Hello,

We spray vines, maize and rice for about forty farms and own, fly and repair all our machines. We need a battery quadcopter for crop spraying. With our partner firms we would take 300 a year.

It has to lift 50 kg of liquid and hover with it for 0.13 h on one charge, drawing 12 kW. Our field chargers are for 68.4 V packs. We fly in gusty valleys, so total lift should reach 1.6 times the loaded weight. We take off from farm tracks, and everything, turning blades included, must stay within a 3.3 m width.

Spraying needs 14 L/min in all, and the pilot must be able to change the droplet size in flight. He also needs to know how much liquid is left, and to be warned before the pumps draw air, with no more than 5 L unused. The filler mouth should be no higher than 950 mm above the ground.

Between fields one person packs it down without tools, blades still on, into a trailer bay 1.4 m long, 1.5 m wide and 1.0 m high. The trailer shakes it with about 0.5 g. Two people lift it, so keep it to 60 kg with the battery in and the tank empty. The battery is changed at every landing, by one person, without tools.

It works from 5 to 40 °C in dust and spray mist, with products that attack many plastics and rubbers. We hose it down every evening, so it should withstand water jets to IPX5. Our mechanics must be able to change an arm, a motor or the tank in the yard with hand tools, within an hour.

We understand that you have your own machine, sheet-metal and welding shop, and regular suppliers for castings, forgings, extrusions, printed parts, plastic and rubber mouldings, composites, coatings and electronics.

Regards,
Head of flight operations

---

**Lift inside a 3.3 m track**

I start from mass. I budget 47.1 kg with the battery, so the loaded craft is 97.1 kg and each rotor holds 238 N in hover. The brief's 1.6 times asks 381 N of each.

The track and the 12 kW settle the rotor. With rotor axes 1710 mm apart across and 1550 mm along, a 1250 mm rotor gives a width of 2960 mm and leaves 300 mm between front and rear tips. Its disc is 1.23 m², so the ideal hover power is 238^1.5/√(2 × 1.2 × 1.23) = 2.1 kW. With blade losses I estimate 13.4 N·m at 1920 rpm, or 2.7 kW. Four rotors take 10.8 kW at the shafts and about 12 kW from the battery. A 1000 mm rotor would be easier to stow, but its power rises by 1250/1000, to 15 kW.

A direct-drive outrunner of 45 rpm/V suits that speed: 3080 rpm unloaded at 68.4 V, 15 N·m rated and 30 N·m peak. I reckon on 430 N at 2580 rpm and 24 N·m. A gearbox would allow a smaller motor, but adds a wearing, oiled part on each arm. Each motor runs in two 6003 bearings, and the lower one takes the thrust. Vanes in the bell's crown drive air down through the windings, then over the speed controller in the pod below.

The blades must fold, so each swings on a hardened sleeve 42 mm from the shaft. A blade of about 250 g pulls with 0.25 × 0.27 × 270² = 4.9 kN at peak. An M8 bolt clamps the sleeve between two 7075 plates with 18 kN. Two faces at a friction of 0.15 hold 5.4 kN, which is close, so the bolt's plain shank reaches into both plates as a backstop. The blades are moulded in glass-filled nylon. They are up to 11.8 mm thick and our moulds take walls to about 4.5 mm, so each is a shell with a bonded cover and a metal tang in its eye.

**Arms that pass each other**

The trailer bay means that the arms fold along the sides. On upright pins, front and rear arms would meet at the same height. I lean the pins by 11°, so that the front arms rise as they swing back and the rear arms fall as they swing forward. At mid-length their axes are then 110 mm apart, for tubes of 50 mm. Moulded clips on the rails hold them.

At peak the hinge face carries 430 N × 0.79 m = 340 N·m. Levered over half the 60 mm face, that is about 11 kN of pull, shared by the 12 mm fold pin and the latch opposite. Half of it on the hook, 15.5 mm off the middle of a section 12 × 17 mm, gives 152 + 28 = 180 MPa before the throat's roots raise it. On a front arm the lift also tries to fold the leaned joint: 340 × sin 11°/0.081 m adds 0.8 kN, which makes it about 205 MPa. So the hook is 7075, and its throat is milled with generous radii after laser cutting. Its bill is a shallow wedge that takes up wear. A knurled screw drives the wedge home and bars the handle in flight; fingers undo it.

The arm is a 50 × 46 mm carbon tube. Where it leaves the sleeve it sees 430 × 0.722/3480 mm³ = 89 MPa. An aluminium tube of that section would weigh 593 g against 335 g.

The frame is a rectangle of 6061 box section, 25 × 64 mm, sawn and drilled in jigs. It is bonded and screwed to four milled corner blocks. Welding would soften the aluminium beside every joint and pull the hinge faces out of line. The controllers' leads run inside frame and tubes, with a loose twist in each tube as slack for folding.

**Liquid, battery and balance**

The tank reaches down between the rails, which keeps the filler mouth at 847 mm. Standing wholly on top of the frame, the same tank would have it at about 1270 mm. The load's centre is 70 mm ahead of the middle and the 14.8 kg battery's is 212 mm behind: 50 × 70 = 3500 against 14.8 × 212 = 3140 kg·mm, so the two nearly balance when the tank is full. As it empties, the rear rotors take a larger share. At 300 a year a closed shape with a sump, notches and grooves suits rotational moulding in HDPE, which resists most spray products. The neck, outlet and bosses are turned from the same material and spin-welded on.

The tank stands on four load cells, which give the liquid's weight. Two keepers stop it from jumping off but stand clear, so the cells bear everything. A level sensor low on the sump's slanted wall gives the dry warning.

Pressure nozzles tie droplet size to flow. Spinning discs set it by speed, so I hang one under each rear rotor, in the downwash. At 7 L/min and 15,000 rpm an 80 mm disc needs 0.117 × 1571 × 0.04² = 0.29 N·m, and its motor is rated for 0.35. Each disc has its own pump. At 2 bar, 7 L/min is 23 W of useful work from about 115 W at the shaft.

The battery drops down two ramped guides on to a socket that faces up, and a sprung catch holds it. Its live contacts are recessed in the pack. Two potted copper bars feed the four controllers.

**Building and mending it**

The leads go into the ducts before the frame is bonded. Then come the seats, landing gear, decks and bars; the arms with their motors; the covers; and the tank, already tested for leaks. Motors, controllers, atomisers, pumps, sensors and battery are bought or built round bought motors. The tank comes out after four keeper screws, its plugs and two hoses. An arm comes off by its pin, but its leads must first be unplugged in the pod and drawn back through the tube.

**Against the brief**

- Payload 50 kg: to be tested. The tank holds it, with an estimated 63 L to the brim, but latches and blades have yet to prove their strength.
- Hover 0.13 h: to be tested. It takes 1.56 of the battery's 2.05 kWh at 12 kW, or 1.73 at 13.3 kW.
- Chargers for 68.4 V packs: met in nominal voltage, 18 × 3.8 = 68.4 V. I must ask the buyer whether they stop at 78.3 V, where this pack is full, and suit its plug and data link.
- 12 kW: missed, by about 1.3 kW. It holds only at the budget mass in mild air, and without margin: at 40 °C it becomes 12 × √(1.2/1.13) = 12.4 kW. Adding up the pieces gives nearer 54 kg than 47.1, and then I expect about 13.3 kW. Weight must come out of arms and rotors first.
- Lift 1.6 times: calculated 1.8, or 1.7 at 54 kg. At 40 °C thinner air cuts the latter to 1.69 × 1.13/1.2 = 1.59, a miss until the weight is saved. To be tested, also on a low battery, where the motors lose speed: 2580 rpm needs over 2580/45 = 57 V, so a landing voltage has to be worked out.
- 60 kg for lifting: met at either figure.
- Track 3.3 m: met, 2.96 m.
- Trailer bay of 1.4 × 1.5 × 1.0 m: met, about 1.20 × 1.26 × 0.87 m. The rear blades, splayed to clear their neighbours, set the width.
- Packing without tools: missed. It takes no tools, but it isn't yet safe for one person, and the order matters. With both front arms folded and both rear arms out, the empty craft tips back. One side must be folded after the other, and only a placard says so. An unlatched rear arm also falls unless a hand guides it, and so does a front arm on its way back out.
- Trailer at 0.5 g: to be tested. A clip should hold about 100 N where the rear arm pulls with 50. Only friction holds the folded blades, and the rotor itself turns freely, so each craft comes with four padded holders. One clips on to each arm tube beside the pod and grips both blades at the splay that clears their neighbours, 9° to the arm in front and 28° at the rear. A red streamer on each says that it must come off before flight. The model doesn't show the holders: they have yet to be drawn, and their fit between the folded arms has to be tried before the first ride.
- Filler height up to 950 mm: met, 847 mm.
- 14 L/min and droplet control: to be tested. The pumps should give 16 L/min.
- Liquid reading and dry warning: to be tested. I expect about 3.5 L left.
- Battery change: met, with one catch and a straight lift of 14.8 kg.
- IPX5, dust, heat, cold and chemicals: to be tested. The motors are open, so their bearings must be ordered sealed. If the ASA covers or polycarbonate cases crack, they need another plastic.
- Repairs within an hour: to be tested. The arm is the slow one: its controller's plug has a 42 mm flange and the cable bore is 34 mm, so the plug must be turned endways or taken off its leads.

The latch and the bonded blades need load and fatigue tests before anyone flies under them.

The model that follows has none of these changes yet. All three hold up its release.

1. Set the rear feet further back, so that the empty craft stands whichever arms are folded, battery in or out. How far has to be worked out from the arms' weights, within the 1.4 m bay.
2. Give all four fold joints a friction brake that holds an arm wherever it is let go. Its torque has to be worked out; folding will take a firmer push.
3. Save at least 54 − 47.1 = 6.9 kg, about 2 kg more for air of 40 °C, and whatever the first two add, then measure the power in hover, since the estimate only just reaches 12 kW. If that can't be done, I must ask the buyer whether 13.3 kW or a little more will do.

design.py (build123d, millimetres) builds the pieces and their assembly, and ends with product, the parts list, where each made piece names the folder of its shop programs. Its other words: bodies: what moves as one, the first standing still; joins: how the copies of a body hold; joints: a tree, each at 0 in the pose drawn; stops: copies that meet at the end of a range; springs: their two ends; cables: drawn only; order: each copy with the way it comes from, and how far; show: about six seconds of the product at work; carries: the load of its use; yearly: how many are made in a year; spec: the ratings, loads, sizes and flows of such a product; drives: what moves each axis; tools: tool points with their payload; balances: it walks, flies, swims or balances. Part 1 of 5:

FILE: design.py
"""X points to the nose, Y to the left, Z up from the floor."""

import math
from collections import namedtuple
from functools import cache

from build123d import *


# ---- Axes
ROTOR_X, ROTOR_Y, ARM_Z = 775, 855, 585
ARM_ANGLE = 53  # from the nose or the tail
ARM = 790  # hinge face to rotor axis
ROLL = 11  # lean of the fold pins: front arms rise as they fold, rear arms fall
FOLD = 125
ROOT_X = ROTOR_X - ARM * math.cos(math.radians(ARM_ANGLE))
ROOT_Y = ROTOR_Y - ARM * math.sin(math.radians(ARM_ANGLE))
CORNERS = [(1, -1), (1, 1), (-1, 1), (-1, -1)]
CORNER_NAMES = ["front right", "front left", "rear left", "rear right"]
SPIN = [-1, 1, -1, 1]  # +1 is anticlockwise from above
ROTOR_ANGLES = [33, -46, 61, 3]

# ---- Frame
RAIL_W, RAIL_H, RAIL_WALL = 25, 64, 3  # width and wall
RAIL_Y, RAIL_END = 202.5, 243  # distance between the rails
BEAM_X, BEAM_END, BEAM_WALL = 292.5, 160, 4  # the thick wall carries the twist of a turn past the cable slots
RAIL_OUT, RAIL_IN = RAIL_Y + RAIL_W / 2, RAIL_Y - RAIL_W / 2
BEAM_OUT, BEAM_IN = BEAM_X + RAIL_W / 2, BEAM_X - RAIL_W / 2
FRAME_TOP, FRAME_BOTTOM = ARM_Z + RAIL_H / 2, ARM_Z - RAIL_H / 2
SPIGOT, GLUE_GAP, PRONG_GAP, PRONG_LEAD = 32, 0.3, 29, 1  # the gap takes the scatter of the extruded bores
RAIL_SPIGOT, BEAM_SPIGOT = ([size - 2 * (wall + GLUE_GAP) for size in (RAIL_W, RAIL_H)] for wall in (RAIL_WALL, BEAM_WALL))
SPIGOT_SCREW, SPIGOT_SCREW_Z = 22, 22  # from the shoulder, from the middle
DUCT_W, DUCT_R, RAIL_DUCT, BEAM_DUCT = 16, 6.5, 35, 39  # cable ducts behind the spigots
BEAM_SLOT_Y, BEAM_SLOT, BEAM_SLOT_R, PLUG_SCREW_Y = 86, (70, 29), 8, 42
RAIL_DRAIN_X, RAIL_PORT_X, RAIL_PORT_D = -20, -108, 25
RIVET_D, RIVET_HEAD, RIVET_L = 6, 7, 10  # M4 countersunk rivet nuts in rails and braces
HOLDER_X, HOLDER_SCREW_Z, CRUSH_D = 140, 12, 7
MID_BEAM_T, MID_BEAM_H, MID_WINDOW, MID_PITCH = 10, 48, (70, 30), 82
GUIDE_X, GUIDE_L, GUIDE_W, GUIDE_FOOT, GUIDE_RAMP, RAMP_ANGLE = -213.5, 43, 78, 8, 5, 30
GUIDE_WINDOW_Y, GUIDE_WINDOW, FORK_W, FORK_DEPTH = 53, (32, 28, 6), 10.6, 31
PAWL_AT, PAWL_T, PAWL_NOSE, PAWL_OPEN, PAWL_PIN_L = (7, 14), 10, (-13.5, -34), 12, 40
PAWL_SPRING_Z, PAWL_SPRING_D, PAWL_WIRE, PAWL_COILS, PAWL_FITTED, PAWL_FREE, PAWL_SEAT = -18, 8, 0.8, 9, 22, 30, 2
SEAT_XS, SEAT_SCREW_X, SEAT_H = (-56, 147), 20, 22
CELL, CELL_FLANGE, BUTTON_Z, CELL_PIN = (24, 18, 12), (50, 18, 3), 14, (6, 13)
SHOE_D, SHOE_BORE, SHOE_H, SHOE_FLANGE, SHOE_ROOM = 15, 9, 14, (20, 3), 19  # the pins' play takes 50 K of the tank's growth
KEEPER_W, KEEPER_T, KEEPER_REACH, KEEPER_HEEL, KEEPER_PITCH, KEEPER_PLAY = 48, 5, 44, 7.5, 34, 2
TANK_ROOM = 5  # between the moulded tank and its seats and keepers

# ---- Fold joint, in the hinge's frame: X along the arm, Y toward the pin, Z along the pin
TUBE_D, TUBE_BORE, TUBE_START, TUBE_END = 50, 46, 6, -56  # the end is measured from the rotor axis
PIN_Y, PIN_D, BUSH_D, KNUCKLE_R = 42, 12, 14, 12
PIN_THREAD, PIN_THREAD_L, PIN_WASHER = 10, 16, (10.5, 20, 2)
KNUCKLE_H, LUG_GAP, RELIEF_X, RELIEF_Y = 37.8, 40, -13.5, 20.5
SLEEVE_W, SLEEVE_H, SLEEVE_L, COLLAR_D, COLLAR_END = 58, 60, 40, 57, 68
RIB_GROOVE, RIB_GROOVE_Z = (4, 2), 12  # between the ribs on the sleeve's side
CABLE_BORE, CABLE_WAY, MOUTH_R = 34, 72, 3
ROOT_PEG_X, POD_PEG_X, PEG_D, PEG_L, DOG_POINT = 20, -91, 6, 8, (4, 3)  # screws that clock the tube in sleeve and clamp
BOOT_BORE, BOOT_D, BOOT_L = 54, 62, 30
LATCH_X, LATCH_Y, CATCH_X, LATCH_PIN, DOWEL_SEAT = 16, -39, -12, 6, 5.98
HOOK_T, HOOK_SLOT, EAR_H, EAR_R, LATCH_OPEN, HANDLE_L = 12, 12.6, 28, 8, 18, 100
BILL_OFFSET, BILL_WEDGE, BILL_TIP, THROAT, HOOK_BACK, LATCH_OVER = 3.5, 3, 6, -7, -16, 6.5
THROAT_END, THROAT_BACK, BILL_ROOT_R, TOE_ROOT_R = -17, -24, 4, 5  # the hook is deepest behind its throat, where the arm's pull bends it
SPRING_X, SPRING_D, SPRING_WIRE, SPRING_COILS, SPRING_FITTED, SPRING_FREE, SPRING_SEAT = 33, 12, 1, 5, 18, 28, 1.5
LOCK_D, LOCK_L, LOCK_HEAD, LOCK_OFF = 6, 30, (24, 5), 6.5 * 360  # the screw that locks the latch, and how far it is backed off

# ---- Drive pod: X outward along the arm, Z from the tube's axis
CLAMP_D, CLAMP_START, CLAMP_SCREW_XS, CLAMP_SCREW_Y = 58, -126, (-110, -72), 35
CLAMP_EAR_H, CLAMP_EAR_Y, SLIT = 22, 42, 2
CLAMP_BORE, CLAMP_STOCK, CLAMP_LEAD_IN = TUBE_D + 0.05, 0.4, 0.8  # bored
PLATE_W, PLATE_Z, PLATE_TOP, PLATE_END = 80, 26, 33, 38
MOTOR_PCD, POD_POST_X, POD_POST_Y, POD_POST_PITCH, COWL_SCREW = 54, 10, 33, 18, (-45, 32)
VENT_X, VENT, VENT_PITCH, VENTS = -42, (56, 4), 9, 7  # air and drain slots inboard of the speed controller
POD_PLAN = [(86, 0), (86, 27), (38, 80), (-34, 80), (-102, 51), (-102, 0)]
BAND_PLAN, BAND_TOP = [(-88, 0), (-88, 62), (-122, 62), (-136, 44), (-136, 0)], 68  # the hump over the tube clamp
LAMP_X, LAMP_D, LAMP_H = 49, 44, 11
POD_SEAM, POD_FLOOR, POD_DECK, POD_WALL = 20, -40, 41, 2
ESC_L, ESC_W, ESC_H, ESC_X, ESC_EAR = 80, 52, 32, 13, 4
ESC_PLUG, ESC_PLUG_Z, ESC_SOCKET, ESC_FLANGE, ESC_SCREW_Y = (26, 14, 14), 14, 8, (42, 16, 3), 17
PHASE_PLUG_Z, PHASE_PITCH, PHASE_SLOT = 4, 8, (26, 46)  # the stator's plug passes through the cowl
GRIP_X, GRIP, GRIP_SCREW_Y, GRIP_PITCH, GRIP_SQUEEZE = -49.5, (48, 12, 12), 18, 9, 0.4  # the clamp on the drive's leads
POWER_D, SUPPLY_D, AVIONICS_D, SIGNAL_D = 6.3, 4.2, 2, 4  # 8, 12 and 20 AWG, and CAN
DECK_VENT, DECK_VENT_YS = (44, 6), (48, 59)  # under the bell
APRON_NOTCH, APRON_NOTCH_D = (-27, 75, 25), 8
# the openings in the hump's inner end: y, z, size and depth of a panel, its air slot, a small slot above, and a slit in each corner
HUMP_VENTS = [(0, 49, (56, 26, 3), 1.9), (0, 49, (42, 8, 2), 5), (0, 57.5, (14, 3, 1), 10), *[(y, 60, (10, 3, 1), 21) for y in (47, -47)]]
BEARING_D, BEARING_W, SHAFT_D, INNER_RING_D = 35, 10, 17, 22.8  # 6003
BASE_FOOT_D, BASE_TUBE_D, BASE_TOP, BASE_PILOT_D, BASE_PILOT_H, WAVE_H = 66, 46, 85, 44, 2, 1.5
STATOR_D, STATOR_Z, STATOR_H, SLOTS, POLES = 134, 52, 25, 36, 42
BELL_D, BELL_BORE, BELL_Z, BELL_TOP, AIR_GAP = 148, 143, 44, 88, 0.6
BELL_SCREWS, BELL_SCREW_Z, CEILING_Z, CROWN_Z, PEDESTAL_D, HUB_Z = 6, 83, 94, 97, 56, 108
FAN_R, FAN_VANES, FAN_VANE_T, FAN_Z, FAN_ROOF = 43, 12, 2.5, 84, 91
INLETS, INLET_R, INLET_W, INLET_ARC = 6, 37, 11, 30
PILOT_D, HUB_T, HUB_GAP, HUB_PITCH, HUB_END_R, SPACER = 22, 5, 15, 28, 16, (48, 40)
ROTOR_R, BLADE_PIVOT, ROOT_R, ROOT_T, BLADE_BORE = 625, 42, 17, 11.8, 14.2
BLADE_Z = HUB_Z + HUB_T + HUB_GAP / 2
# from the pivot, leading edge, trailing edge, pitch angle, thickness, rise
BLADE_ROWS = [(20, 15, -15, 0, 10.5, 0), (48, 16, -18, 0, 11, 0), (110, 24, -60, 18, 10.5, 1), (170, 27, -68, 19, 9.5, 3),
              (260, 24, -60, 17.5, 8.5, 8), (380, 18, -50, 15, 7, 15), (490, 11, -40, 13, 5, 21),
              (555, 3, -34, 11.5, 3.8, 25), (ROTOR_R - BLADE_PIVOT, -8, -31, 11, 2.6, 27)]
SHANK_L, SHANK_END_T, TANG_T, TANG_BOND = 46, 3, 4, 0.1
BLADE_SLEEVE, BLADE_BUSH, BLADE_BOLT, BOLT_SHANK = (8.05, 12, HUB_GAP), (12, 14, 10), (8, 35), 23
BLADE_WASHER, BLADE_SPRING = (12.2, 26, (HUB_GAP - ROOT_T) / 2), (12.2, 20)
REBATE_XS, REBATE_NOSE, REBATE_BACK, BOND_LINE = (44, 512), 2.5, (0.68, 0.5), 0.15  # the back edge as a share of the chord at both ends
HOLLOW_XS, HOLLOW_CHORD, BLADE_WALL, EYE_RIM = (32, 246), (0.06, 0.42), 3.9, 3.4

# ---- Atomiser, on its own axis under the pod
HANGER_L, HANGER_W, HANGER_H = 80, 32, 46
STALK_D, STALK_BORE, STALK_THREAD, STALK_GRIP, CAN_TOP = 26, 18, 24, 12, -208
CAN_D, CAN_SHOULDER, CAN_END, FEED_THREAD, FEED_GRIP = 49, -228, -258, 45, 8
FEED_D, FEED_WAIST, FEED_END, SHROUD_D, SHROUD_END, FEED_PORT_Z, FEED_CHAMBER = 44, -268, -294, 82, -308, -281, 20
DISC_D, DISC_Z, DISC_T, DISC_RIBS = 80, -314, 2, 24
DISC_HEX, DISC_HUB_H, DISC_PILOT, DISC_BOSS, DISC_WASHER = 10, 9, 8, (15, 7), (3.2, 12, 1)
SPINNER_D, SPINNER_Z, SPINNER_H, SPINNER_PITCH, SPINDLE_D = 40, -271, 47, 30, 6
DRIVER, DRIVER_SCREW_Y, DRIVER_PLUG_Z, DRIVER_WINDOW = (24, 28, 20), 19, 11, (26, 48)
VALVE_X, HOSE_CLIP_ZS = 33, (-112, -202)
G18, G14 = 9.73, 13.16  # G1/8 and G1/4 pipe threads

# ---- Landing gear
SKID_D, SKID_WALL, SKID_BEND = 25, 1.5, 50
LEG_TOP, KNEE = (284, 191, FRAME_BOTTOM), (353, 260, 153)
FOOT_X, FOOT_Y, FOOT_D, FOOT_L, FOOT_BORE = 262, 265, 48, 36, 24.2
SKID_RUN = [(322, FOOT_Y, FOOT_D / 2), (211, FOOT_Y, FOOT_D / 2), (122, 252, 104)]
SOCKET_D, SOCKET_L, SOCKET_FLANGE, SOCKET_FLOOR, SOCKET_SCREW_Y, SOCKET_BOLT_Z = 35, 66, 74, 12, 26, -34
BRACE_D, BRACE_WALL, BRACE_Z = 20, 1.5, 245
SADDLE_H, SADDLE_SPIGOT, SADDLE_BOLT_RISE, LEG_SLEEVE_L = 9, 20, 3, 22.4
RADAR, HEIGHT_RADAR, RADAR_LEAN, RADAR_UP, RADAR_PITCH = (70, 80, 42), (48, 80, 24), 15, 40, 50
SHEET_T, SHEET_R = 2, 2
BRACKET_W, BRACKET_UP, BRACKET_DOWN, SHELF, BRACKET_PITCH = 84, 72, 16, 48, 60

# ---- Tank and pumps
TANK_WALL, TANK_EDGE, TANK_SHOULDER_Z, TANK_SIDE, KEEL_SIDE, TANK_BACK = 3, 12, 625, 175, 155, -64
SUMP = [(TANK_BACK, 333), (-29, 194)]  # the slanted rear wall
NECK_X, NECK_D, NECK_TOP, NECK_BORE, NECK_RIM = 49, 126, 819, 90, 5
CAP_THREAD, CAP_PITCH, NECK_FLANGE, NECK_END = 112, 6, 4, 28
CAP_RELIEF, CAP_MOUTH, BREATHER_THREAD = 5, 4, 12
CAP_D, CAP_RIB_D, CAP_RIBS, CAP_H, CAP_WALL, GASKET_T, GASKET_SET = 120, 129, 12, 32, 3, 2, 1.6
SCALLOPS, SCALLOP_AT, SCALLOP_R = 6, 68, 20
OUTLET_Z, OUTLET_THREAD, OUTLET_BORE, OUTLET_FLANGE = 222, 26, 18, 4
CROSS_W, CROSS_H, CROSS_L, CROSS_DROP, PORT_DEPTH = 50, 45, 68, 12, 14
PUMP_D, RING_D, RING_T, VOLUTE_L, CHAMBER_D, CHAMBER_L, PUMP_PCD = 54, 40, 12, 32, 38, 24, 46
PUMP_MOTOR_D, PUMP_MOTOR_L, IMPELLER_D, VANES, VANE_ROOT = 52, 104, 36, 6, 1
METER_Z, PAYLOAD_HUB_Z, BOSS_D, BOSS_BORE, BOSS_H = 362, 466, 22, 3.3, 12
LEVEL_Y, LEVEL_RISE = 90, 26  # the level sensor's screw, up the slanted wall from the outlet: it trips just before the screen draws air
METER_PORT_Y, METER_EAR_Y, HUB_EAR_Y = 42, 73, 44
SCREEN_L, SCREEN_WALL, SCREEN_MESH, SCREEN_STUB, SCREEN_WINDOW = 75, 1.5, 0.3, (12, 8), (9, 16)
ROUND_PLUGS, PLUG_STUD = {8: (10, 18), 12: (15, 24), 20: (24, 34)}, 8  # by thread: diameter and length

# ---- Battery, covers and electrics
BATTERY_X, BATTERY, BATTERY_Z, GROOVE_PLAY = -212, (120, 262, 340), 340, (0.5, 1)
COVER_WALL, COVER_EDGE, COVER_DRAFT, COVER_Z, LEDGE_Z, SKIRT_Y, SKIRT_X = 2.2, 4, 2, 571, 641, 152, 352
WING = [(0, 201), (326, 201), (346, 171), (346, 0)]
POST_AT, POST, POST_TOP = (327, 156), (34, 28), 686
NOSE_PLAN = [(300, SKIRT_Y), (422, SKIRT_Y), (464, 98), (464, 0)]
TAIL_PLAN = [(300, SKIRT_Y), (398, SKIRT_Y), (434, 100), (434, 0)]
CHIN_FLOOR, CHIN_SCREW, CAMERA_X, RADAR_LEAD, TAIL_LEAD = 520, (405, 72), 418, (324, 118), (324, 108)
CHIN_PORT_X, CHIN_PORT = 403, (24, 13)
CHIN_LEAN, WINDOW_W, WINDOW_ZS = 24, 83, (532, 562)
HOOD_GATE, COWL_GATE, GATE_RELIEF = 8, 6, 0.8  # the gates' widths, and the room that their vestiges have in the rims of chin and bowl
RADIO_AT, RADIO_L = (345, 78), 42  # the radio antennas hang inside the chin
DECK_Z, DECK_SIDE, DECK_BACK, DECK_RISE, DECK_SCREWS = 571, 143, 40, 42, [(y, z) for y in (-31, 31) for z in (0, 20)]
NOSE_POST, TAIL_POST, PILLAR_L = (408, 136), (382, 136), 45
BAR_XS, BAR_Z, BAR, BAR_FOOT_Y = (-358, -396), 585, (18, 244, 5), 38  # plus and minus, coated but for their contact faces
DRIP_X, DRIP_Y, DRIP_T, FOAM_W, FOAM_T, FOAM_SET = 350, 68, 3, 8, 3, 2  # the socket's flange and its seal
BOARD, BOARD_AT, BOARD_HOLES, BOARD_LIFT = (60, 130, 1.6), (352, 0), (52, 122), 8
BOARD_PLUG_H = 12
LID_H, SEAM = 8, (1, 0.6)  # the battery's lid; width and depth of a seam
COVE, SHOULDER, WELL_FLOOR = 1.2, 3, 0.6  # where moulded walls meet: the radius in the corner, on its other side, and round a screw's head
POTTING = 2  # least cover over a live part

# The modules on the nose deck: x, y, size
MODULES = {"Flight controller": (418, 0, (48, 72, 22)), "Power module": (385, 108, (64, 44, 26)), "RTK unit": (385, -108, (64, 44, 18))}
MODULE_SCREW, TAPED = 19, (50, 36, 14)
BOARD_PORTS = {name: (x, 16 * (k - 3)) for x, row in (
    (-19, ["payload", "rear radar", "rear right", "front right", "rotors", "front left", "rear left"]),
    (19, ["RTK", "height radar", "camera", "controller", "front radar", "weighing", "supply"])) for k, name in enumerate(row)}
BOARD_PORTS |= {"battery": (-5, -42), "power": (5, -42)}

PITCH = {3: 0.5, 4: 0.7, 5: 0.8, 6: 1, 8: 1.25, 10: 1.5, 12: 1.5, G18: 0.907, G14: 1.337, STALK_THREAD: 1.5, OUTLET_THREAD: 1.5, FEED_THREAD: 1.5}
UP, DOWN = (0, 0, 1), (0, 0, -1)
ON_BASE = (Align.CENTER, Align.CENTER, Align.MIN)


# ======== Modelling helpers

# kind: "drill", "flat" (flat bottom), "ream", "ream blind", "tap" (blind) or "tap through"; sink: diameter of a countersink
Bore = namedtuple("Bore", "at along d depth kind sink", defaults=["drill", 0])


def sin(angle):
    return math.sin(math.radians(angle))


def cos(angle):
    return math.cos(math.radians(angle))


def tan(angle):
    return math.tan(math.radians(angle))


def spot(place, x=0, y=0, z=0):
    """A point of a placed frame."""
    return (place * Pos(x, y, z)).position


def heading(place, x=0, y=0, z=0):
    """A direction of a placed frame."""
    return (spot(place, x, y, z) - place.position).normalized()


def facing(at, way):
    """A place whose Z points along way."""
    return Location(Plane(at, z_dir=way))


def rod(at, along, d, length, mode=Mode.ADD, draft=0):
    """A cylinder, or a cone that narrows by its draft, on the piece being built."""
    with Locations(facing(at, along)):
        if draft:
            Cone(d / 2, d / 2 - length * tan(draft), length, align=ON_BASE, mode=mode)
        else:
            Cylinder(d / 2, length, align=ON_BASE, mode=mode)


def slab(xs, ys, zs, mode=Mode.ADD):
    """A box between two values on each axis, on the piece being built."""
    with Locations(tuple(min(v) for v in (xs, ys, zs))):
        Box(*(max(v) - min(v) for v in (xs, ys, zs)), align=Align.MIN, mode=mode)


def drill(bores):
    """Holes in the piece being built; a blind thread has three pitches of pilot hole behind it."""
    for bore in bores:
        rod(bore.at, bore.along, bore.d, bore.depth, Mode.SUBTRACT)
        if bore.kind == "tap":
            rod(bore.at, bore.along, bore.d - PITCH[bore.d], bore.depth + 3 * PITCH[bore.d], Mode.SUBTRACT)
        if bore.sink:
            rod(bore.at, bore.along, bore.sink, (bore.sink - bore.d) / 2 + 0.2, Mode.SUBTRACT, draft=45)


def outline(points):
    """A face through (x, y) corners; a third number rounds that corner."""
    turning = sum(a[0] * b[1] - a[1] * b[0] for a, b in zip(points, [*points[1:], points[0]]))
    with BuildSketch() as face:
        Polygon(*[tuple(p[:2]) for p in points][:: 1 if turning > 0 else -1], align=None)
        for x, y, radius in (p for p in points if len(p) > 2):
            fillet(face.vertices().sort_by_distance((x, y, 0))[0], radius)
    return face.sketch


def both_sides(half):
    """An outline from its half with y >= 0."""
    return [*half, *[(p[0], -p[1], *p[2:]) for p in reversed(half) if p[1]]]


def turned(profile):
    """Revolves (radius, z) corners about Z, on the piece being built."""
    with BuildSketch(Plane.XZ) as section:
        add(outline(profile))
    revolve(section.sketch, axis=Axis.Z)


def tapered(points, z0, z1, draft, mode=Mode.ADD):
    """A drafted prism that narrows from z0 to z1, on the piece being built."""
    extrude(Plane.XY.offset(z0) * outline(points), amount=abs(z1 - z0), dir=(0, 0, math.copysign(1, z1 - z0)), taper=draft, mode=mode)


def oblong(x, y, length, width, radius=0):
    """The corners of a rectangle about (x, y)."""
    return [(x + sx * length / 2, y + sy * width / 2, *([radius] if radius else [])) for sx, sy in CORNERS]


def arc_slot(radius, width, start, sweep):
    """A slot with round ends along an arc about the origin."""
    with BuildSketch() as slot:
        with BuildLine() as middle:
            CenterArc((0, 0), radius, start, sweep)
        SlotArc(middle.wire(), width)
    return slot.sketch


def walls(plan, z, lean=0):
    """Facets on the edges of a half plan at height z, leaning inward as they rise."""
    inside = Vector(sum(p[0] for p in plan) / len(plan), 0)
    for a, b in zip(plan, plan[1:]):
        out = Vector(b[1] - a[1], a[0] - b[0]).normalized()
        out *= math.copysign(1, out.dot(Vector(a) - inside))
        yield Vector(*a, z), out * cos(lean) + Vector(0, 0, sin(lean))


def facet(a, b, c):
    """A facet of the left side through three points."""
    normal = (Vector(b) - Vector(a)).cross(Vector(c) - Vector(a)).normalized()
    return Vector(a), normal * math.copysign(1, normal.Y)


def chamfered(a, b):
    """A facet of the left side that runs along X through two (y, z) points."""
    return facet((0, *a), (1, *a), (0, *b))


def faceted(side, facets, edge, inset):
    """A convex, symmetric body: its (x, z) side outline, sliced by facets, with blended edges; inset gives the room behind a wall."""
    with BuildPart() as core:
        with BuildSketch(Plane.XZ) as profile:
            add(outline(side))
            offset(amount=-edge, kind=Kind.INTERSECTION)
        extrude(profile.sketch, amount=300, both=True)
        for point, normal in facets:
            for hand in (1, -1) if abs(normal.Y) > 1e-6 else (1,):
                at = point - normal * edge
                split(bisect_by=Plane((at.X, hand * at.Y, at.Z), z_dir=(normal.X, hand * normal.Y, normal.Z)), keep=Keep.BOTTOM)
        offset(amount=edge - inset, kind=Kind.ARC)
    return core.part


def blends(inset):
    """The radii at a body's hollow and proud edges; those of the room behind its wall are the other way round."""
    return (SHOULDER, COVE) if inset else (COVE, SHOULDER)


def boss(points, z0, z1, draft, radius):
    """A drafted prism that rises from z0 to z1, with a rounded top edge."""
    with BuildPart() as prism:
        tapered(points, z0, z1, draft)
        fillet(prism.edges().group_by(Axis.Z)[-1], radius)
    return prism.part


def well(at, along, d, depth, inset, draft=1):
    """A screw's well with a rounded mouth and floor, or the room that its wall takes, on the piece being built."""
    with BuildPart() as pin:
        rod(at, along, d + 2 * inset, depth + inset, draft=draft)
        if not inset:
            fillet(pin.edges().sort_by(Axis(at, along))[-1], WELL_FLOOR)
    add(pin.part, mode=Mode.SUBTRACT)
    fillet(edges(Select.NEW), COVE)


def faired(rows, x):
    """The values at x on smooth curves through rows that never overshoot them."""
    k = max(i for i in range(len(rows) - 1) if rows[i][0] <= x)
    step = rows[k + 1][0] - rows[k][0]
    t = (x - rows[k][0]) / step

    def slope(i, j):
        rates = [(b[j] - a[j]) / (b[0] - a[0]) for a, b in zip(rows[max(i - 1, 0):], rows[max(i - 1, 0) + 1:i + 2])]
        return 2 * rates[0] * rates[-1] / (rates[0] + rates[-1]) if rates[0] * rates[-1] > 0 else 0

    return [(1 - t) ** 2 * ((1 + 2 * t) * rows[k][j] + t * step * slope(k, j))
            + t * t * ((3 - 2 * t) * rows[k + 1][j] + (t - 1) * step * slope(k + 1, j)) for j in range(1, len(rows[0]))]


# ======== Standard parts

HEADS = {"ISO4762": {3: (5.5, 3), 4: (7, 4), 5: (8.5, 5), 6: (10, 6)}, "ISO7380": {3: (5.7, 1.65), 4: (7.6, 2.2), 5: (9.5, 2.75), 6: (10.5, 3.3), 8: (14, 4.4)},
         "DIN7984": {8: (13, 5)}, "ISO10642": {5: (11.2, 3.1)}, "TAPPING": {4.2: (8, 3.5)}}


def hexagon(across_flats, z, height, mode=Mode.ADD):
    """A hexagonal prism on the piece being built."""
    extrude(Plane.XY.offset(z) * outline([(across_flats / 2 / cos(30) * cos(a), across_flats / 2 / cos(30) * sin(a)) for a in range(0, 360, 60)]), amount=height, mode=mode)


@cache
def make_screw(standard, d, length):
    across, high = HEADS[standard][d]
    r, head = d / 2, across / 2
    tip = [(r, -length + 0.8 * d), (0.4, -length)] if standard == "TAPPING" else [(r, -length + min(0.12 * d, 0.6)), (r - min(0.12 * d, 0.6), -length)]
    crown = {**dict.fromkeys(("ISO4762", "DIN7984"), [(0, high), (0.9 * head, high), (head, 0.9 * high), (head, 0), (r, 0)]),
             "ISO7380": [(0, high), (0.42 * head, high), (0.72 * head, 0.72 * high), (0.91 * head, 0.4 * high), (head, 0.15 * high), (head, 0), (r, 0)],
             "ISO10642": [(0, 0), (head, 0), (r, -high)],
             "TAPPING": [(0, high), (0.65 * head, high), (head, 0.58 * high), (head, 0), (r, 0)]}[standard]
    with BuildPart() as screw:
        turned([*crown, *tip, (0, -length)])
        hexagon(d * (0.8 if standard == "ISO4762" else 0.6), crown[0][1] - 0.55 * high, high, Mode.SUBTRACT)
    return screw.part


LOCK_NUTS = {5: (8, 4.7, 6.2), 8: (13, 6.8, 9.2), 10: (16, 8.4, 11.4)}  # across flats, height of the hexagon, and over the collar


@cache
def make_lock_nut(d):
    across, high, total = LOCK_NUTS[d]
    with BuildPart() as nut:
        hexagon(across, 0, high)
        rod((0, 0, high), UP, 0.94 * across, total - high, draft=20)
        rod((0, 0, 0), UP, d, total, Mode.SUBTRACT)
    return nut.part


@cache
def make_ring(bore, outside, height):
    """Washers, bearing rings, spacers and the envelope of a spring."""
    with BuildPart() as ring:
        Cylinder(outside / 2, height, align=ON_BASE)
        Cylinder(bore / 2, height, align=ON_BASE, mode=Mode.SUBTRACT)
    return ring.part


@cache
def make_dowel(d, length):
    with BuildPart() as dowel:
        Cylinder(d / 2, length, align=ON_BASE)
        chamfer(dowel.edges().filter_by(GeomType.CIRCLE), d / 10)
    return dowel.part


@cache
def make_o_ring(bore, cord):
    with BuildPart() as ring:
        Torus((bore + cord) / 2, cord / 2)
    return ring.part


@cache
def make_pillar(d, length, stud):
    """A hexagonal spacer: its stud points down from z = 0, its far end is tapped."""
    with BuildPart() as pillar:
        hexagon({3: 5.5, 4: 7, 5: 8}[d], 0, length)
        if stud:
            rod((0, 0, 0), DOWN, d, stud)
        for z, way in [(length, DOWN)] + [(0, UP)] * (not stud):
            rod((0, 0, z), way, d, min(2.5 * d, length / 2), Mode.SUBTRACT)
    return pillar.part


@cache
def make_rivet_nut():
    # without the bulge that setting raises behind the wall
    with BuildPart() as nut:
        turned([(2, 0), (RIVET_HEAD / 2, 0), (RIVET_D / 2, (RIVET_D - RIVET_HEAD) / 2), (RIVET_D / 2, -RIVET_L), (2, -RIVET_L)])
    return nut.part


@cache
def make_round_plug(d):
    """A keyed plug whose ring screws on to its socket."""
    across, length = ROUND_PLUGS[d]
    with BuildPart() as plug:
        turned([(d / 2, 1), (across / 2, 1), (across / 2, length / 2 + 1), (d / 2 + 0.5, length / 2 + 2), (d / 2, length), (0, length), (0, PLUG_STUD), (d / 2, PLUG_STUD)])
    return plug.part


def round_sockets(sockets):
    """The studs of sockets (place, thread), on the piece being built."""
    for place, d in sockets:
        rod(place.position, heading(place, z=1), d, PLUG_STUD)


@cache
def make_clinch_nut():
    with BuildPart() as nut:
        turned([(2, -0.9), (2.7, -0.9), (2.7, 0), (3.95, 0), (3.95, 2), (2, 2)])
    return nut.part


# ======== Frame

RAIL_SCREW_X, BEAM_SCREW_Y = RAIL_END - SPIGOT_SCREW, BEAM_END - SPIGOT_SCREW
SPIGOT_ZS, HOLDER_ZS = (SPIGOT_SCREW_Z, -SPIGOT_SCREW_Z), (HOLDER_SCREW_Z, -HOLDER_SCREW_Z)
PIERCE = RAIL_WALL + 1
RAIL_PORT = Bore((RAIL_PORT_X, -RAIL_W / 2, 0), (0, 1, 0), RAIL_PORT_D, PIERCE)
RAIL_BORES = [*[Bore((s * RAIL_SCREW_X, -RAIL_W / 2, z), (0, 1, 0), 5.5, PIERCE) for s in (1, -1) for z in SPIGOT_ZS],
              *[Bore((s * HOLDER_X, y * RAIL_W / 2, z), (0, -y, 0), d, PIERCE) for s in (1, -1) for z in HOLDER_ZS for y, d in ((1, CRUSH_D + 0.2), (-1, 5.5))],
              Bore((RAIL_DRAIN_X, RAIL_W / 2, 0), (0, -1, 0), 6, PIERCE), RAIL_PORT,
              # The right rail is the left one turned over; the seats' spare holes underneath drain it.
              *[Bore((x + side * SEAT_SCREW_X, 0, s * RAIL_H / 2), (0, 0, -s), RIVET_D, PIERCE, sink=RIVET_HEAD) for x in SEAT_XS for s in (1, -1) for side in (-1, 0, 1)]]
DECK_BORES = [Bore((RAIL_W / 2, y, z), (-1, 0, 0), 4, BEAM_WALL, "tap through") for y, z in DECK_SCREWS]
BEAM_BORES = [*[Bore((-RAIL_W / 2, s * BEAM_SCREW_Y, z), (1, 0, 0), 5.5, BEAM_WALL) for s in (1, -1) for z in SPIGOT_ZS], *DECK_BORES,
              *[Bore((0, s * PLUG_SCREW_Y, RAIL_H / 2), DOWN, 4, BEAM_WALL, "tap through") for s in (1, -1)],
              Bore((0, 0, RAIL_H / 2), DOWN, 12, BEAM_WALL),  # for the battery's data plug
              *[Bore((KEEPER_HEEL - RAIL_W / 2, s * KEEPER_PITCH / 2, -RAIL_H / 2), UP, 5, BEAM_WALL, "tap through") for s in (1, -1)]]
MID_BEAM_BORES = [*[Bore((s * RAIL_IN, z, MID_BEAM_T / 2), (-s, 0, 0), 5, 14, "tap") for s in (1, -1) for z in HOLDER_ZS],
                  *[Bore((s * KEEPER_PITCH / 2, -MID_BEAM_H / 2, MID_BEAM_T / 2), (0, 1, 0), 5, (MID_BEAM_H - MID_WINDOW[1]) / 2, "tap through") for s in (1, -1)]]
# A battery guide's Y runs from its nose to the rail. The catch lies in its fork, in line with its screws.
FORK_X, RAMP_H = -RAIL_SCREW_X - GUIDE_X, GUIDE_RAMP / tan(RAMP_ANGLE)
GUIDE_BORES = [Bore((GUIDE_L / 2, *PAWL_AT), (-1, 0, 0), 5.95, GUIDE_L, "ream"),
               Bore((FORK_X, FORK_DEPTH, PAWL_AT[1] + PAWL_SPRING_Z), (0, 1, 0), PAWL_SPRING_D + 0.6, PAWL_SEAT, "flat"),
               *[b for z in SPIGOT_ZS for b in (Bore((FORK_X, FORK_DEPTH, z), (0, 1, 0), 10, GUIDE_W - GUIDE_FOOT - FORK_DEPTH, "flat"),
                                                Bore((FORK_X, GUIDE_W - GUIDE_FOOT, z), (0, 1, 0), CRUSH_D + 0.1, GUIDE_FOOT))]]


def box_section(plane, width, length, wall):
    """A length of box section as high as the rails, on the piece being built."""
    with BuildSketch(plane) as section:
        Rectangle(width, RAIL_H)
        Rectangle(width - 2 * wall, RAIL_H - 2 * wall, mode=Mode.SUBTRACT)
    extrude(section.sketch, amount=length / 2, both=True)


@cache
def make_side_rail():
    with BuildPart() as rail:
        box_section(Plane.YZ, RAIL_W, 2 * RAIL_END, RAIL_WALL)
        drill(RAIL_BORES)
    return rail.part


@cache
def make_cross_beam():
    with BuildPart() as beam:
        box_section(Plane.XZ, RAIL_W, 2 * BEAM_END, BEAM_WALL)
        with BuildSketch(Plane.YZ):
            with Locations((BEAM_SLOT_Y, 0), (-BEAM_SLOT_Y, 0)):
                RectangleRounded(*BEAM_SLOT, BEAM_SLOT_R)
        extrude(amount=RAIL_W, mode=Mode.SUBTRACT)
        drill(BEAM_BORES)
    return beam.part


def mid_beam_flat():
    with BuildSketch() as flat:
        Rectangle(2 * RAIL_IN, MID_BEAM_H)
        with GridLocations(MID_PITCH, 0, 4, 1):
            RectangleRounded(*MID_WINDOW, 8, mode=Mode.SUBTRACT)
    return flat.sketch


@cache
def make_middle_beam():
    with BuildPart() as beam:
        extrude(mid_beam_flat(), amount=MID_BEAM_T)
        drill(MID_BEAM_BORES)
    return beam.part


@cache
def make_battery_guide():
    """Its ramps gather the battery from 5 mm aside, along and across."""
    top, side = RAIL_H / 2, GUIDE_L / 2
    with BuildPart() as guide:
        with BuildSketch(Plane.YZ):
            add(outline(both_sides([(0, top - RAMP_H), (GUIDE_RAMP, top), (GUIDE_W, top)])))
            with Locations((GUIDE_WINDOW_Y, 0)):
                RectangleRounded(*GUIDE_WINDOW, mode=Mode.SUBTRACT)
        extrude(amount=side, both=True)
        ramps = outline(both_sides([(-side, top - RAMP_H), (GUIDE_RAMP - side, top), (side - GUIDE_RAMP, top), (side, top - RAMP_H)]))
        extrude(Plane.XZ * ramps, amount=GUIDE_W, both=True, mode=Mode.INTERSECT)
        slab((FORK_X - FORK_W / 2, FORK_X + FORK_W / 2), (0, FORK_DEPTH), (-top, top), Mode.SUBTRACT)
        drill(GUIDE_BORES)
    return guide.part


# The battery's catch is drawn about its pivot, X toward the rail. Its nose lies inboard of the pivot, so a battery that lifts draws it further in.
# The lever rests against the end of the fork; pushed toward the battery, it turns until the heel meets it.
FORK_END = FORK_DEPTH - PAWL_AT[0]
PAWL_BACK, PAWL_HEEL = FORK_END + 2 * PAWL_SEAT - PAWL_FITTED, (FORK_END + PAWL_NOSE[1] * sin(PAWL_OPEN)) / cos(PAWL_OPEN)
PAWL_BORES = [Bore((0, 0, PAWL_T / 2), DOWN, LATCH_PIN + 0.05, PAWL_T, "ream"), Bore((PAWL_BACK, PAWL_SPRING_Z, 0), (-1, 0, 0), PAWL_SPRING_D + 0.6, PAWL_SEAT, "flat")]


def pawl_plan():
    (tip, low), top = PAWL_NOSE, RAIL_H / 2 - PAWL_AT[1]
    return outline([(tip, low), (PAWL_HEEL, low), (PAWL_HEEL - 1, low + 6, 1), (PAWL_BACK, low + 8, 2), (PAWL_BACK, -5, 4), (FORK_END, 6, 3), (FORK_END, top + 1, 5),
                    (38, 66, 3), (29, 66, 3), (17, 13, 6), (-6.5, 6.5, 6), (-6.5, -10, 20), (tip, low + 3, 2)])


@cache
def make_battery_catch():
    with BuildPart() as catch:
        extrude(pawl_plan(), amount=PAWL_T / 2, both=True)
        drill(PAWL_BORES)
    return catch.part


# The corner block is drawn for the front left, about the middle of its hinge face.
ALONG_ARM = Rot(0, 0, ARM_ANGLE)
HINGE = ALONG_ARM * Rot(ROLL, 0, 0)
SHOULDER_X, SHOULDER_Y = RAIL_END - ROOT_X, BEAM_END - ROOT_Y
RAIL_SEAT = Plane((SHOULDER_X, RAIL_Y - ROOT_Y, 0), x_dir=(0, 1, 0), z_dir=(1, 0, 0))
BEAM_SEAT = Plane((BEAM_X - ROOT_X, SHOULDER_Y, 0), x_dir=(-1, 0, 0), z_dir=(0, 1, 0))
LEG_SCREWS = [(LEG_TOP[0] + s * SOCKET_SCREW_Y * cos(45), LEG_TOP[1] - s * SOCKET_SCREW_Y * sin(45)) for s in (1, -1)]
HOOK_ROOM_X, HOOK_ROOM_Y, HOOK_ROOM_R, CATCH_Z, CATCH_L = -29, -25.5, 5.5, -20, 36
KNUCKLE_SIDE = 57
CORNER_PLAN = [(SHOULDER_X, RAIL_IN - ROOT_Y), (SHOULDER_X, (KNUCKLE_SIDE + SHOULDER_X * sin(ARM_ANGLE)) / cos(ARM_ANGLE)),
               *[tuple(spot(ALONG_ARM, u, v))[:2] for u, v in ((0, KNUCKLE_SIDE), (0, -48), (-24, -48))],
               (BEAM_OUT - ROOT_X, SHOULDER_Y), (BEAM_IN - ROOT_X, SHOULDER_Y)]
CORNER_BORES = [*[Bore((x - ROOT_X, y - ROOT_Y, s * RAIL_H / 2), (0, 0, -s), 5, 10, "tap") for x, y in LEG_SCREWS for s in (1, -1)],
                *[Bore((SHOULDER_X - SPIGOT_SCREW, RAIL_Y - ROOT_Y - RAIL_SPIGOT[0] / 2, z), (0, 1, 0), 5, RAIL_SPIGOT[0], "tap through") for z in SPIGOT_ZS],
                *[Bore((BEAM_X - ROOT_X - BEAM_SPIGOT[0] / 2, SHOULDER_Y - SPIGOT_SCREW, z), (1, 0, 0), 5, BEAM_SPIGOT[0], "tap through") for z in SPIGOT_ZS],
                Bore(spot(HINGE, 0, PIN_Y, KNUCKLE_H / 2), heading(HINGE, z=-1), BUSH_D, KNUCKLE_H, "ream"),
                Bore(spot(HINGE, CATCH_X, LATCH_Y, -27), heading(HINGE, z=1), DOWEL_SEAT, 27 + CATCH_Z + CATCH_L, "ream blind")]


def prongs(size):
    """The two prongs of a spigot, seen from its end."""
    with BuildSketch() as section:
        RectangleRounded(*size, 1.5)
        Rectangle(RAIL_W, PRONG_GAP, mode=Mode.SUBTRACT)
    return section.sketch


def cable_mouth(piece, x=0):
    """The edge of the cable bore, so far from the hinge face."""
    return [edge for edge in piece.edges().filter_by(GeomType.CIRCLE) if abs(edge.radius - CABLE_BORE / 2) < 0.01 and abs(edge.arc_center.length - x) < 0.01]


@cache
def make_corner_left():
    with BuildPart() as block:
        extrude(outline(CORNER_PLAN), amount=RAIL_H / 2, both=True)
        for seat, size, duct in ((RAIL_SEAT, RAIL_SPIGOT, RAIL_DUCT), (BEAM_SEAT, BEAM_SPIGOT, BEAM_DUCT)):
            extrude(seat * prongs(size), amount=-SPIGOT)
            chamfer(block.edges(Select.LAST).group_by(Axis(seat.origin, seat.z_dir))[0], PRONG_LEAD)
            extrude(seat * outline(oblong(0, 0, DUCT_W, PRONG_GAP - 1, DUCT_R)), amount=duct, mode=Mode.SUBTRACT)
        with Locations(HINGE):
            slab((RELIEF_X, 20), (RELIEF_Y, 80), (-50, 50), Mode.SUBTRACT)
        knuckle = outline([(RELIEF_X, PIN_Y - KNUCKLE_R), (0, PIN_Y - KNUCKLE_R), (0, PIN_Y + KNUCKLE_R), (RELIEF_X, PIN_Y + KNUCKLE_R)])
        extrude(HINGE * knuckle, amount=KNUCKLE_H / 2, both=True)
        rod(spot(HINGE, 0, PIN_Y, -KNUCKLE_H / 2), heading(HINGE, z=1), 2 * KNUCKLE_R, KNUCKLE_H)
        hook_room = outline([(HOOK_ROOM_Y, -HOOK_SLOT / 2, HOOK_ROOM_R), (HOOK_ROOM_Y, HOOK_SLOT / 2, HOOK_ROOM_R), (-70, HOOK_SLOT / 2), (-70, -HOOK_SLOT / 2)])
        extrude(HINGE * (Plane.YZ * hook_room), amount=HOOK_ROOM_X, mode=Mode.SUBTRACT)
        rod((0, 0, 0), heading(HINGE, x=-1), CABLE_BORE, CABLE_WAY, Mode.SUBTRACT)
        fillet(cable_mouth(block), MOUTH_R)
        drill(CORNER_BORES)
    return block.part


@cache
def make_corner_right():
    with BuildPart() as block:
        add(mirror(make_corner_left(), Plane.XZ, mode=Mode.PRIVATE))
    return block.part


SEAT_WALL, SEAT_BASE, SEAT_TOP = 2, (64, RAIL_W), (44, RAIL_W - 1)
SEAT_FLOOR = CELL_FLANGE[2] + SEAT_WALL


@cache
def seat_body(inset=0):
    with BuildPart() as body:
        for z in (-bool(inset), SEAT_H - inset):
            with BuildSketch(Plane.XY.offset(z)):
                RectangleRounded(*(a + (b - a) * z / SEAT_H - 2 * inset for a, b in zip(SEAT_BASE, SEAT_TOP)), 3 - inset)
        loft()
        for s in (1, -1):
            rod((s * SEAT_SCREW_X, 0, SEAT_H + 1), DOWN, 9 + 2 * inset, SEAT_H + 1 - SEAT_FLOOR + inset, Mode.SUBTRACT, draft=1)
    return body.part

@cache
def make_tank_seat():
    with BuildPart() as seat:
        add(seat_body())
        add(seat_body(SEAT_WALL), mode=Mode.SUBTRACT)
        rod((0, 0, SEAT_H), DOWN, SHOE_ROOM, SEAT_WALL, Mode.SUBTRACT, draft=1)
        drill(Bore((s * SEAT_SCREW_X, 0, 0), UP, 4.5, SEAT_FLOOR + 1) for s in (1, -1))
    return seat.part


@cache
def make_load_cell():
    """The tank stands on its button, and is located by its pin."""
    d, length = CELL_PIN
    with BuildPart() as cell:
        for size in (CELL_FLANGE, CELL):
            extrude(outline(oblong(0, 0, *size[:2], 2)), amount=size[2])
        turned([(0, 0), (SHOE_D / 2, 0), (SHOE_D / 2, BUTTON_Z), (d / 2, BUTTON_Z), (d / 2, BUTTON_Z + length - 3), (d / 2 - 2, BUTTON_Z + length), (0, BUTTON_Z + length)])
        drill(Bore((s * SEAT_SCREW_X, 0, 0), UP, 4.5, CELL_FLANGE[2]) for s in (1, -1))
    return cell.part


# A keeper under the front beam and one under the middle beam reach into grooves of the tank. They stand clear of it, so the load cells bear all its weight;
# it can rise 2 at the keepers and 4 at one side, and its shoes have 9 of parallel pin. A keeper's X points at the tank.
KEEPERS = [Pos(BEAM_IN + KEEPER_HEEL, 0, FRAME_BOTTOM) * Rot(0, 0, 180), Pos(-HOLDER_X, 0, ARM_Z - MID_BEAM_H / 2)]
KEEPER_SCREWS = [(0, s * KEEPER_PITCH / 2) for s in (1, -1)]


def keeper_flat():
    with BuildSketch() as flat:
        add(outline(both_sides([(-KEEPER_HEEL, KEEPER_W / 2, 3), (KEEPER_REACH, KEEPER_W / 2, 5)])))
        with Locations(*KEEPER_SCREWS):
            Circle(2.75, mode=Mode.SUBTRACT)
    return flat.sketch


@cache
def make_tank_keeper():
    with BuildPart() as keeper:
        extrude(keeper_flat(), amount=-KEEPER_T)
    return keeper.part


# A folded arm lies in a clip. The holder's Z points away from the rail, its Y toward the clip.
FOLDED = Pos(ROOT_X, ROOT_Y, ARM_Z) * HINGE * Pos(0, PIN_Y) * Rot(0, 0, FOLD) * Pos(0, -PIN_Y)
FOLDED_WAY = heading(FOLDED, x=1)
CRADLE = FOLDED.position + FOLDED_WAY * ((-HOLDER_X - FOLDED.position.X) / FOLDED_WAY.X)
CLIP_Y, CLIP_Z, CLIP_SLOPE = CRADLE.Z - ARM_Z, CRADLE.Y - RAIL_OUT, math.degrees(math.asin(FOLDED_WAY.Z))
CLIP_W, CLIP_BACK, CLIP_SEAT, CLIP_MOUTH, CLIP_DRAFT = 24, 36, 33, 46, 1  # jaws of 35 N/mm hold about 100 N; at 0.5 g on a trailer the rear arm pulls with 50
CLIP_LEAN = math.degrees(math.atan(-tan(ROLL) * cos(ARM_ANGLE) / cos(CLIP_SLOPE)))  # the mouth faces the way the arm comes
CLIP_WEB, CLIP_POCKET, CLIP_POCKET_ARC = 5, 4.4, (-71, 95)  # the jaws are cored out from both sides
HOLDER_WALL, HOLDER_BASE, HOLDER_H, HOLDER_POST_W = 2.5, (40, 62), 22, 21


@cache
def holder_body(inset=0):
    top, low, (hollow, proud) = CLIP_Z - CLIP_BACK, -bool(inset), blends(inset)
    with BuildPart() as post:
        tapered(oblong(0, (CLIP_Y + 33) / 2, HOLDER_POST_W - 2 * inset, CLIP_Y - 5 - 2 * inset, proud + 1.5), low, top - inset, 1)
        slope = Plane((0, CLIP_Y - 14, top), z_dir=(0, -sin(40), cos(40)))
        split(bisect_by=slope.offset(-inset), keep=Keep.BOTTOM)
        fillet(post.edges().filter_by(Axis.X).group_by(Axis.Z)[-1].sort_by(Axis.Y)[0], 2 * proud)
        fillet(post.faces().sort_by(Axis.Z)[-1].edges().sort_by(Axis.Y)[-1], proud)
    with BuildPart() as body:
        add(boss(oblong(0, 0, *(v - 2 * inset + 0.4 * bool(inset) for v in HOLDER_BASE), 9 - inset), low, HOLDER_H - inset, 12, proud))
        add(post.part)
        fillet(body.edges(Select.NEW), COVE)
        for y in HOLDER_ZS:
            well((0, y, HOLDER_H + 1), DOWN, 11.5, HOLDER_H + 1 - HOLDER_WALL, inset)
    return body.part


@cache
def make_arm_holder():
    with BuildPart() as holder:
        add(holder_body())
        add(holder_body(HOLDER_WALL), mode=Mode.SUBTRACT)
        drill([Bore((0, CLIP_Y, CLIP_Z - CLIP_BACK), DOWN, 5.5, HOLDER_WALL + 1), *[Bore((0, y, 0), UP, 5.5, HOLDER_WALL + 1) for y in HOLDER_ZS]])
    return holder.part


CLIP_BORES = [Bore((0, 0, -CLIP_SEAT), UP, 10.5, 9.5), Bore((0, 0, -CLIP_BACK), UP, 5.5, 4)]


@cache
def clip_body():
    r, mouth = TUBE_D / 2, CLIP_MOUTH / 2
    jaw = [(CLIP_BACK, -15, 30), (CLIP_BACK, 8, 20), (r + 4, 26, 1.5), (r + 0.5, 26, 1.5), (mouth, 13, 3), (mouth, 0)]
    sides = [[(s * 16, -CLIP_BACK, 15), *[(*tuple(spot(Rot(0, 0, CLIP_LEAN), s * y, z))[:2], *radius) for y, z, *radius in jaw]] for s in (1, -1)]
    start, sweep = CLIP_POCKET_ARC
    with BuildPart() as body:
        with BuildSketch(Plane.YZ):
            add(outline([*sides[0], *reversed(sides[1])]))
            Circle(r + 0.2, mode=Mode.SUBTRACT)
        extrude(amount=CLIP_W / 2, both=True, taper=CLIP_DRAFT)
        for way in (1, -1):
            with BuildSketch(Plane.YZ.offset(way * CLIP_WEB / 2)) as pockets:
                for s in (1, -1):
                    add(arc_slot((r + CLIP_BACK) / 2, CLIP_POCKET, 90 + s * (start - 90), s * sweep + CLIP_LEAN))
            extrude(pockets.sketch, amount=CLIP_W / 2, dir=(way, 0, 0), taper=-CLIP_DRAFT, mode=Mode.SUBTRACT)
    return body.part


@cache
def make_arm_clip():
    with BuildPart() as clip:
        add(clip_body())
        seat, hole = CLIP_BORES
        rod(seat.at, UP, seat.d, seat.depth, Mode.SUBTRACT, draft=-CLIP_DRAFT)
        drill([hole])
    return clip.part


# ======== Landing gear

LEG_TILT = math.degrees(math.atan2(math.dist(KNEE[:2], LEG_TOP[:2]), LEG_TOP[2] - KNEE[2]))
LEG_WAY = (Vector(KNEE) - Vector(LEG_TOP)).normalized()
BRACE_END = Vector(LEG_TOP) + LEG_WAY * ((BRACE_Z - LEG_TOP[2]) / LEG_WAY.Z)
BRACE_TILT = math.degrees(math.asin(LEG_WAY.Y))
BRACE_L = 2 * round(BRACE_END.Y - 2 * SADDLE_H)
SKID_HALF = [tuple(Vector(LEG_TOP) + LEG_WAY * SOCKET_FLOOR), KNEE, *SKID_RUN]
SKID_PATH = [(x, y - FOOT_Y, z) for x, y, z in [*SKID_HALF, *[(-x, y, z) for x, y, z in reversed(SKID_HALF)]]]
LEGS = [Pos(sx * LEG_TOP[0], sy * LEG_TOP[1], LEG_TOP[2]) * Rot(0, 0, math.degrees(math.atan2(sy, sx))) * Rot(0, -LEG_TILT, 0) for sx, sy in CORNERS]
# Where a brace is bolted: Z up the leg, X inward along the bolt.
BRACE_BOLTS = [Location(Plane((sx * BRACE_END.X, sy * BRACE_END.Y, BRACE_Z), x_dir=Vector(0, -sy, 0) + up * up.Y * sy, z_dir=up)) * Pos(0, 0, SADDLE_BOLT_RISE)
               for up, (sx, sy) in zip((heading(leg, z=1) for leg in LEGS), CORNERS)]
SKID_BORES = [*[Bore(spot(leg, SKID_D / 2, 0, SOCKET_BOLT_Z) - Vector(0, FOOT_Y), heading(leg, x=-1), 5.1, SKID_D + 1) for leg in LEGS[1:3]],
              *[Bore(spot(bolt, s * SKID_D / 2) - Vector(0, FOOT_Y), heading(bolt, x=-s), d, PIERCE) for bolt in BRACE_BOLTS[1:3] for s, d in ((1, CRUSH_D + 0.2), (-1, 5.5))]]


@cache
def make_skid():
    with BuildPart() as skid:
        with BuildLine() as path:
            points = [Vector(p) for p in SKID_PATH]
            end = points[0]
            for before, corner, after in zip(points, points[1:], points[2:]):
                into, out = (corner - before).normalized(), (after - corner).normalized()
                lead = SKID_BEND * tan(into.get_angle(out) / 2)
                Line(end, corner - into * lead)
                end = corner + out * lead
                TangentArc(corner - into * lead, end, tangent=into)
            Line(end, points[-1])
        with BuildSketch(Plane(points[0], z_dir=points[1] - points[0])):
            Circle(SKID_D / 2)
            Circle(SKID_D / 2 - SKID_WALL, mode=Mode.SUBTRACT)
        sweep(path=path.wire())
        drill(SKID_BORES)
    return skid.part


@cache
def make_foot():
    r, half = FOOT_D / 2, FOOT_L / 2
    ribs = [p for z in (-13, 0, 13) for p in ((r - 6, z - 5), (r, z - 3.5, 2.5), (r, z + 3.5, 2.5), (r - 6, z + 5))]
    with BuildPart() as foot:
        turned([(FOOT_BORE / 2, -half), *ribs, (FOOT_BORE / 2, half)])
    return foot.part


PLUMB = Vector(sin(LEG_TILT), 0, cos(LEG_TILT))  # the vertical, in the socket's frame
SOCKET_NECK, SOCKET_SEAT = -44, 7
SOCKET_BORES = [*[b for s in (1, -1) for b in (Bore(Vector(0, s * SOCKET_SCREW_Y) - PLUMB * 44, PLUMB, 9.5, 44 - SOCKET_SEAT, "flat"),
                                                Bore((0, s * SOCKET_SCREW_Y, 0), -PLUMB, 5.5, SOCKET_SEAT + 1))],
                Bore((SOCKET_D / 2, 0, SOCKET_BOLT_Z), (-1, 0, 0), 5.1, SOCKET_D + 1)]


SOCKET_PROFILE = [(0, 8), (SOCKET_FLANGE / 2, 8), (SOCKET_FLANGE / 2, -10), (SOCKET_D / 2 - 0.5, SOCKET_NECK + 6, 40), (SOCKET_D / 2 - 0.5, 1 - SOCKET_L),
                  (SOCKET_D / 2 - 1.5, -SOCKET_L), (SKID_D / 2 + 0.65, -SOCKET_L), (SKID_D / 2 + 0.05, 0.6 - SOCKET_L), (SKID_D / 2 + 0.05, -SOCKET_FLOOR), (0, -SOCKET_FLOOR)]


@cache
def make_leg_socket():
    with BuildPart() as socket:
        turned(SOCKET_PROFILE)
        Box(SOCKET_D, 2 * SOCKET_FLANGE, 2 * SOCKET_L, mode=Mode.INTERSECT)
        split(bisect_by=Plane((0, 0, 0), z_dir=PLUMB), keep=Keep.BOTTOM)
        drill(SOCKET_BORES)
    return socket.part


# A saddle plugs each end of a brace and lies against the leg's inner side. Its Z points at the leg, its X upward.
SADDLE_LEG = Pos(0, 0, BRACE_END.Y - BRACE_L / 2) * Rot(0, BRACE_TILT, 0) * Pos(SADDLE_BOLT_RISE, 0, 0)
PLUG_R = BRACE_D / 2 - BRACE_WALL - 0.1
SADDLE_PROFILE = [(0, -SADDLE_SPIGOT), (PLUG_R - 1, -SADDLE_SPIGOT), (PLUG_R, 1 - SADDLE_SPIGOT), (PLUG_R, 0), (BRACE_D / 2, 0), (BRACE_D / 2, SADDLE_H), (0, SADDLE_H)]
SADDLE_BORES = [Bore(spot(SADDLE_LEG, x=SKID_D / 2), heading(SADDLE_LEG, x=-1), SKID_D, 1.2 * SKID_D),
                Bore(spot(SADDLE_LEG, z=0.5 - SKID_D / 2), heading(SADDLE_LEG, z=-1), 5, 13, "tap")]


@cache
def make_brace_saddle():
    with BuildPart() as saddle:
        turned(SADDLE_PROFILE)
        drill(SADDLE_BORES)
    return saddle.part


BRACE_BORES = [Bore((0, s * BRACKET_PITCH / 2, BRACE_D / 2), DOWN, RIVET_D, PIERCE, sink=RIVET_HEAD) for s in (1, -1)]


@cache
def make_brace():
    with BuildPart() as brace:
        with BuildSketch(Plane.XZ):
            Circle(BRACE_D / 2)
            Circle(BRACE_D / 2 - BRACE_WALL, mode=Mode.SUBTRACT)
        extrude(amount=BRACE_L / 2, both=True)
        drill(BRACE_BORES)
    return brace.part


def bent_flange(place, width, angle, length):
    """A flange that bends upward from the sheet's edge at place (X outward, underside at z = 0), on the piece being built; gives the frame of its flat."""
    hinge = Pos(0, 0, SHEET_T + SHEET_R)
    edge = Plane.YZ * outline(oblong(0, SHEET_T / 2, width, SHEET_T))
    revolve(place * edge, Axis(spot(place * hinge), heading(place, y=-1)), angle)
    flat = place * hinge * Rot(0, -angle, 0) * hinge.inverse()
    extrude(flat * outline([(0, -width / 2), (length, -width / 2, 4), (length, width / 2, 4), (0, width / 2)]), amount=SHEET_T)
    return flat


# The radar bracket's Z points toward the brace, its X down its plate.
SHELF_ANGLE, SHELF_RADAR = 90 + RADAR_LEAN, 25
SHELF_FRAME = Pos(BRACKET_DOWN, 0, SHEET_T + SHEET_R) * Rot(0, -SHELF_ANGLE, 0) * Pos(0, 0, -SHEET_T - SHEET_R)
BRACKET_HOLES = [(x, s * pitch / 2) for x, pitch in ((0, BRACKET_PITCH), (-RADAR_UP, RADAR_PITCH)) for s in (1, -1)]


def bracket_plate():
    with BuildSketch() as plate:
        add(outline([(BRACKET_DOWN, -BRACKET_W / 2), (BRACKET_DOWN, BRACKET_W / 2), (-BRACKET_UP, BRACKET_W / 2, 8), (-BRACKET_UP, -BRACKET_W / 2, 8)]))
        with Locations(*BRACKET_HOLES):
            Circle(2.25, mode=Mode.SUBTRACT)
    return plate.sketch


@cache
def make_radar_plate():
    with BuildPart() as plate:
        extrude(bracket_plate(), amount=SHEET_T)
    return plate.part


@cache
def make_radar_bracket():
    with BuildPart() as bracket:
        extrude(bracket_plate(), amount=SHEET_T)
        shelf = bent_flange(Pos(BRACKET_DOWN, 0, 0), BRACKET_W, SHELF_ANGLE, SHELF)
        drill(Bore(spot(shelf, SHELF_RADAR, s * RADAR_PITCH / 2), heading(shelf, z=1), 4.5, SHEET_T) for s in (1, -1))
    return bracket.part


RADAR_BORES = [Bore((0, s * RADAR_PITCH / 2, 0), UP, 4, 8, "tap") for s in (1, -1)]


@cache
def make_radar(size):
    with BuildPart() as radar:
        extrude(outline(oblong(0, 0, *size[:2], 8)), amount=size[2])
        chamfer(radar.edges().group_by(Axis.Z)[-1], 4)
        rod((0, size[1] / 2, 9), (0, 1, 0), 9, 8)
        drill(RADAR_BORES)
    return radar.part


# ======== Fold joint

SLEEVE_BORES = [Bore((0, PIN_Y, SLEEVE_H / 2), DOWN, PIN_D, SLEEVE_H, "ream"), Bore((LATCH_X, LATCH_Y, EAR_H / 2), DOWN, DOWEL_SEAT, EAR_H, "ream"),
                Bore((SPRING_X, -SLEEVE_W / 2, 0), (0, 1, 0), SPRING_D + 0.4, SPRING_SEAT, "flat"), Bore((ROOT_PEG_X, 0, SLEEVE_H / 2), DOWN, PEG_D, 5.5, "tap through")]
TOOL_R, EAR_FILLET, SLEEVE_EDGE = 8.5, 4, 6  # corners that a long cutter, a bull nose and a rounding cutter leave


def sleeve_plan():
    side = SLEEVE_W / 2
    with BuildSketch() as plan:
        add(outline([(0, -side), (SLEEVE_L, -side), (SLEEVE_L, side), (0, side)]))
        with Locations((0, PIN_Y)):
            Circle(KNUCKLE_R)
        tangent = (KNUCKLE_R * sin(40), PIN_Y + KNUCKLE_R * cos(40))
        add(outline([(0, side), (tangent[0] + (tangent[1] - side) / tan(40), side), tangent, (0, PIN_Y)]))
        fillet(plan.vertices().sort_by_distance((0, PIN_Y - KNUCKLE_R, 0))[0], TOOL_R)
        with Locations((LATCH_X, LATCH_Y)):
            Circle(EAR_R)
        add(outline([(0, -side), *[(LATCH_X + s * EAR_R * cos(30), LATCH_Y - EAR_R * sin(30)) for s in (-1, 1)], (2 * LATCH_X, -side)]))
        for corner in ((2 * LATCH_X, -side, 0), (tangent[0] + (tangent[1] - side) / tan(40), side, 0)):
            fillet(plan.vertices().sort_by_distance(corner)[0], TOOL_R)
    return plan.sketch


def sleeve_section():
    side, top, ear = SLEEVE_W / 2, SLEEVE_H / 2, EAR_H / 2
    half = [(70, top), (-side, top, SLEEVE_EDGE), (-side, ear, EAR_FILLET), (-60, ear)]
    return outline(both_sides(half))
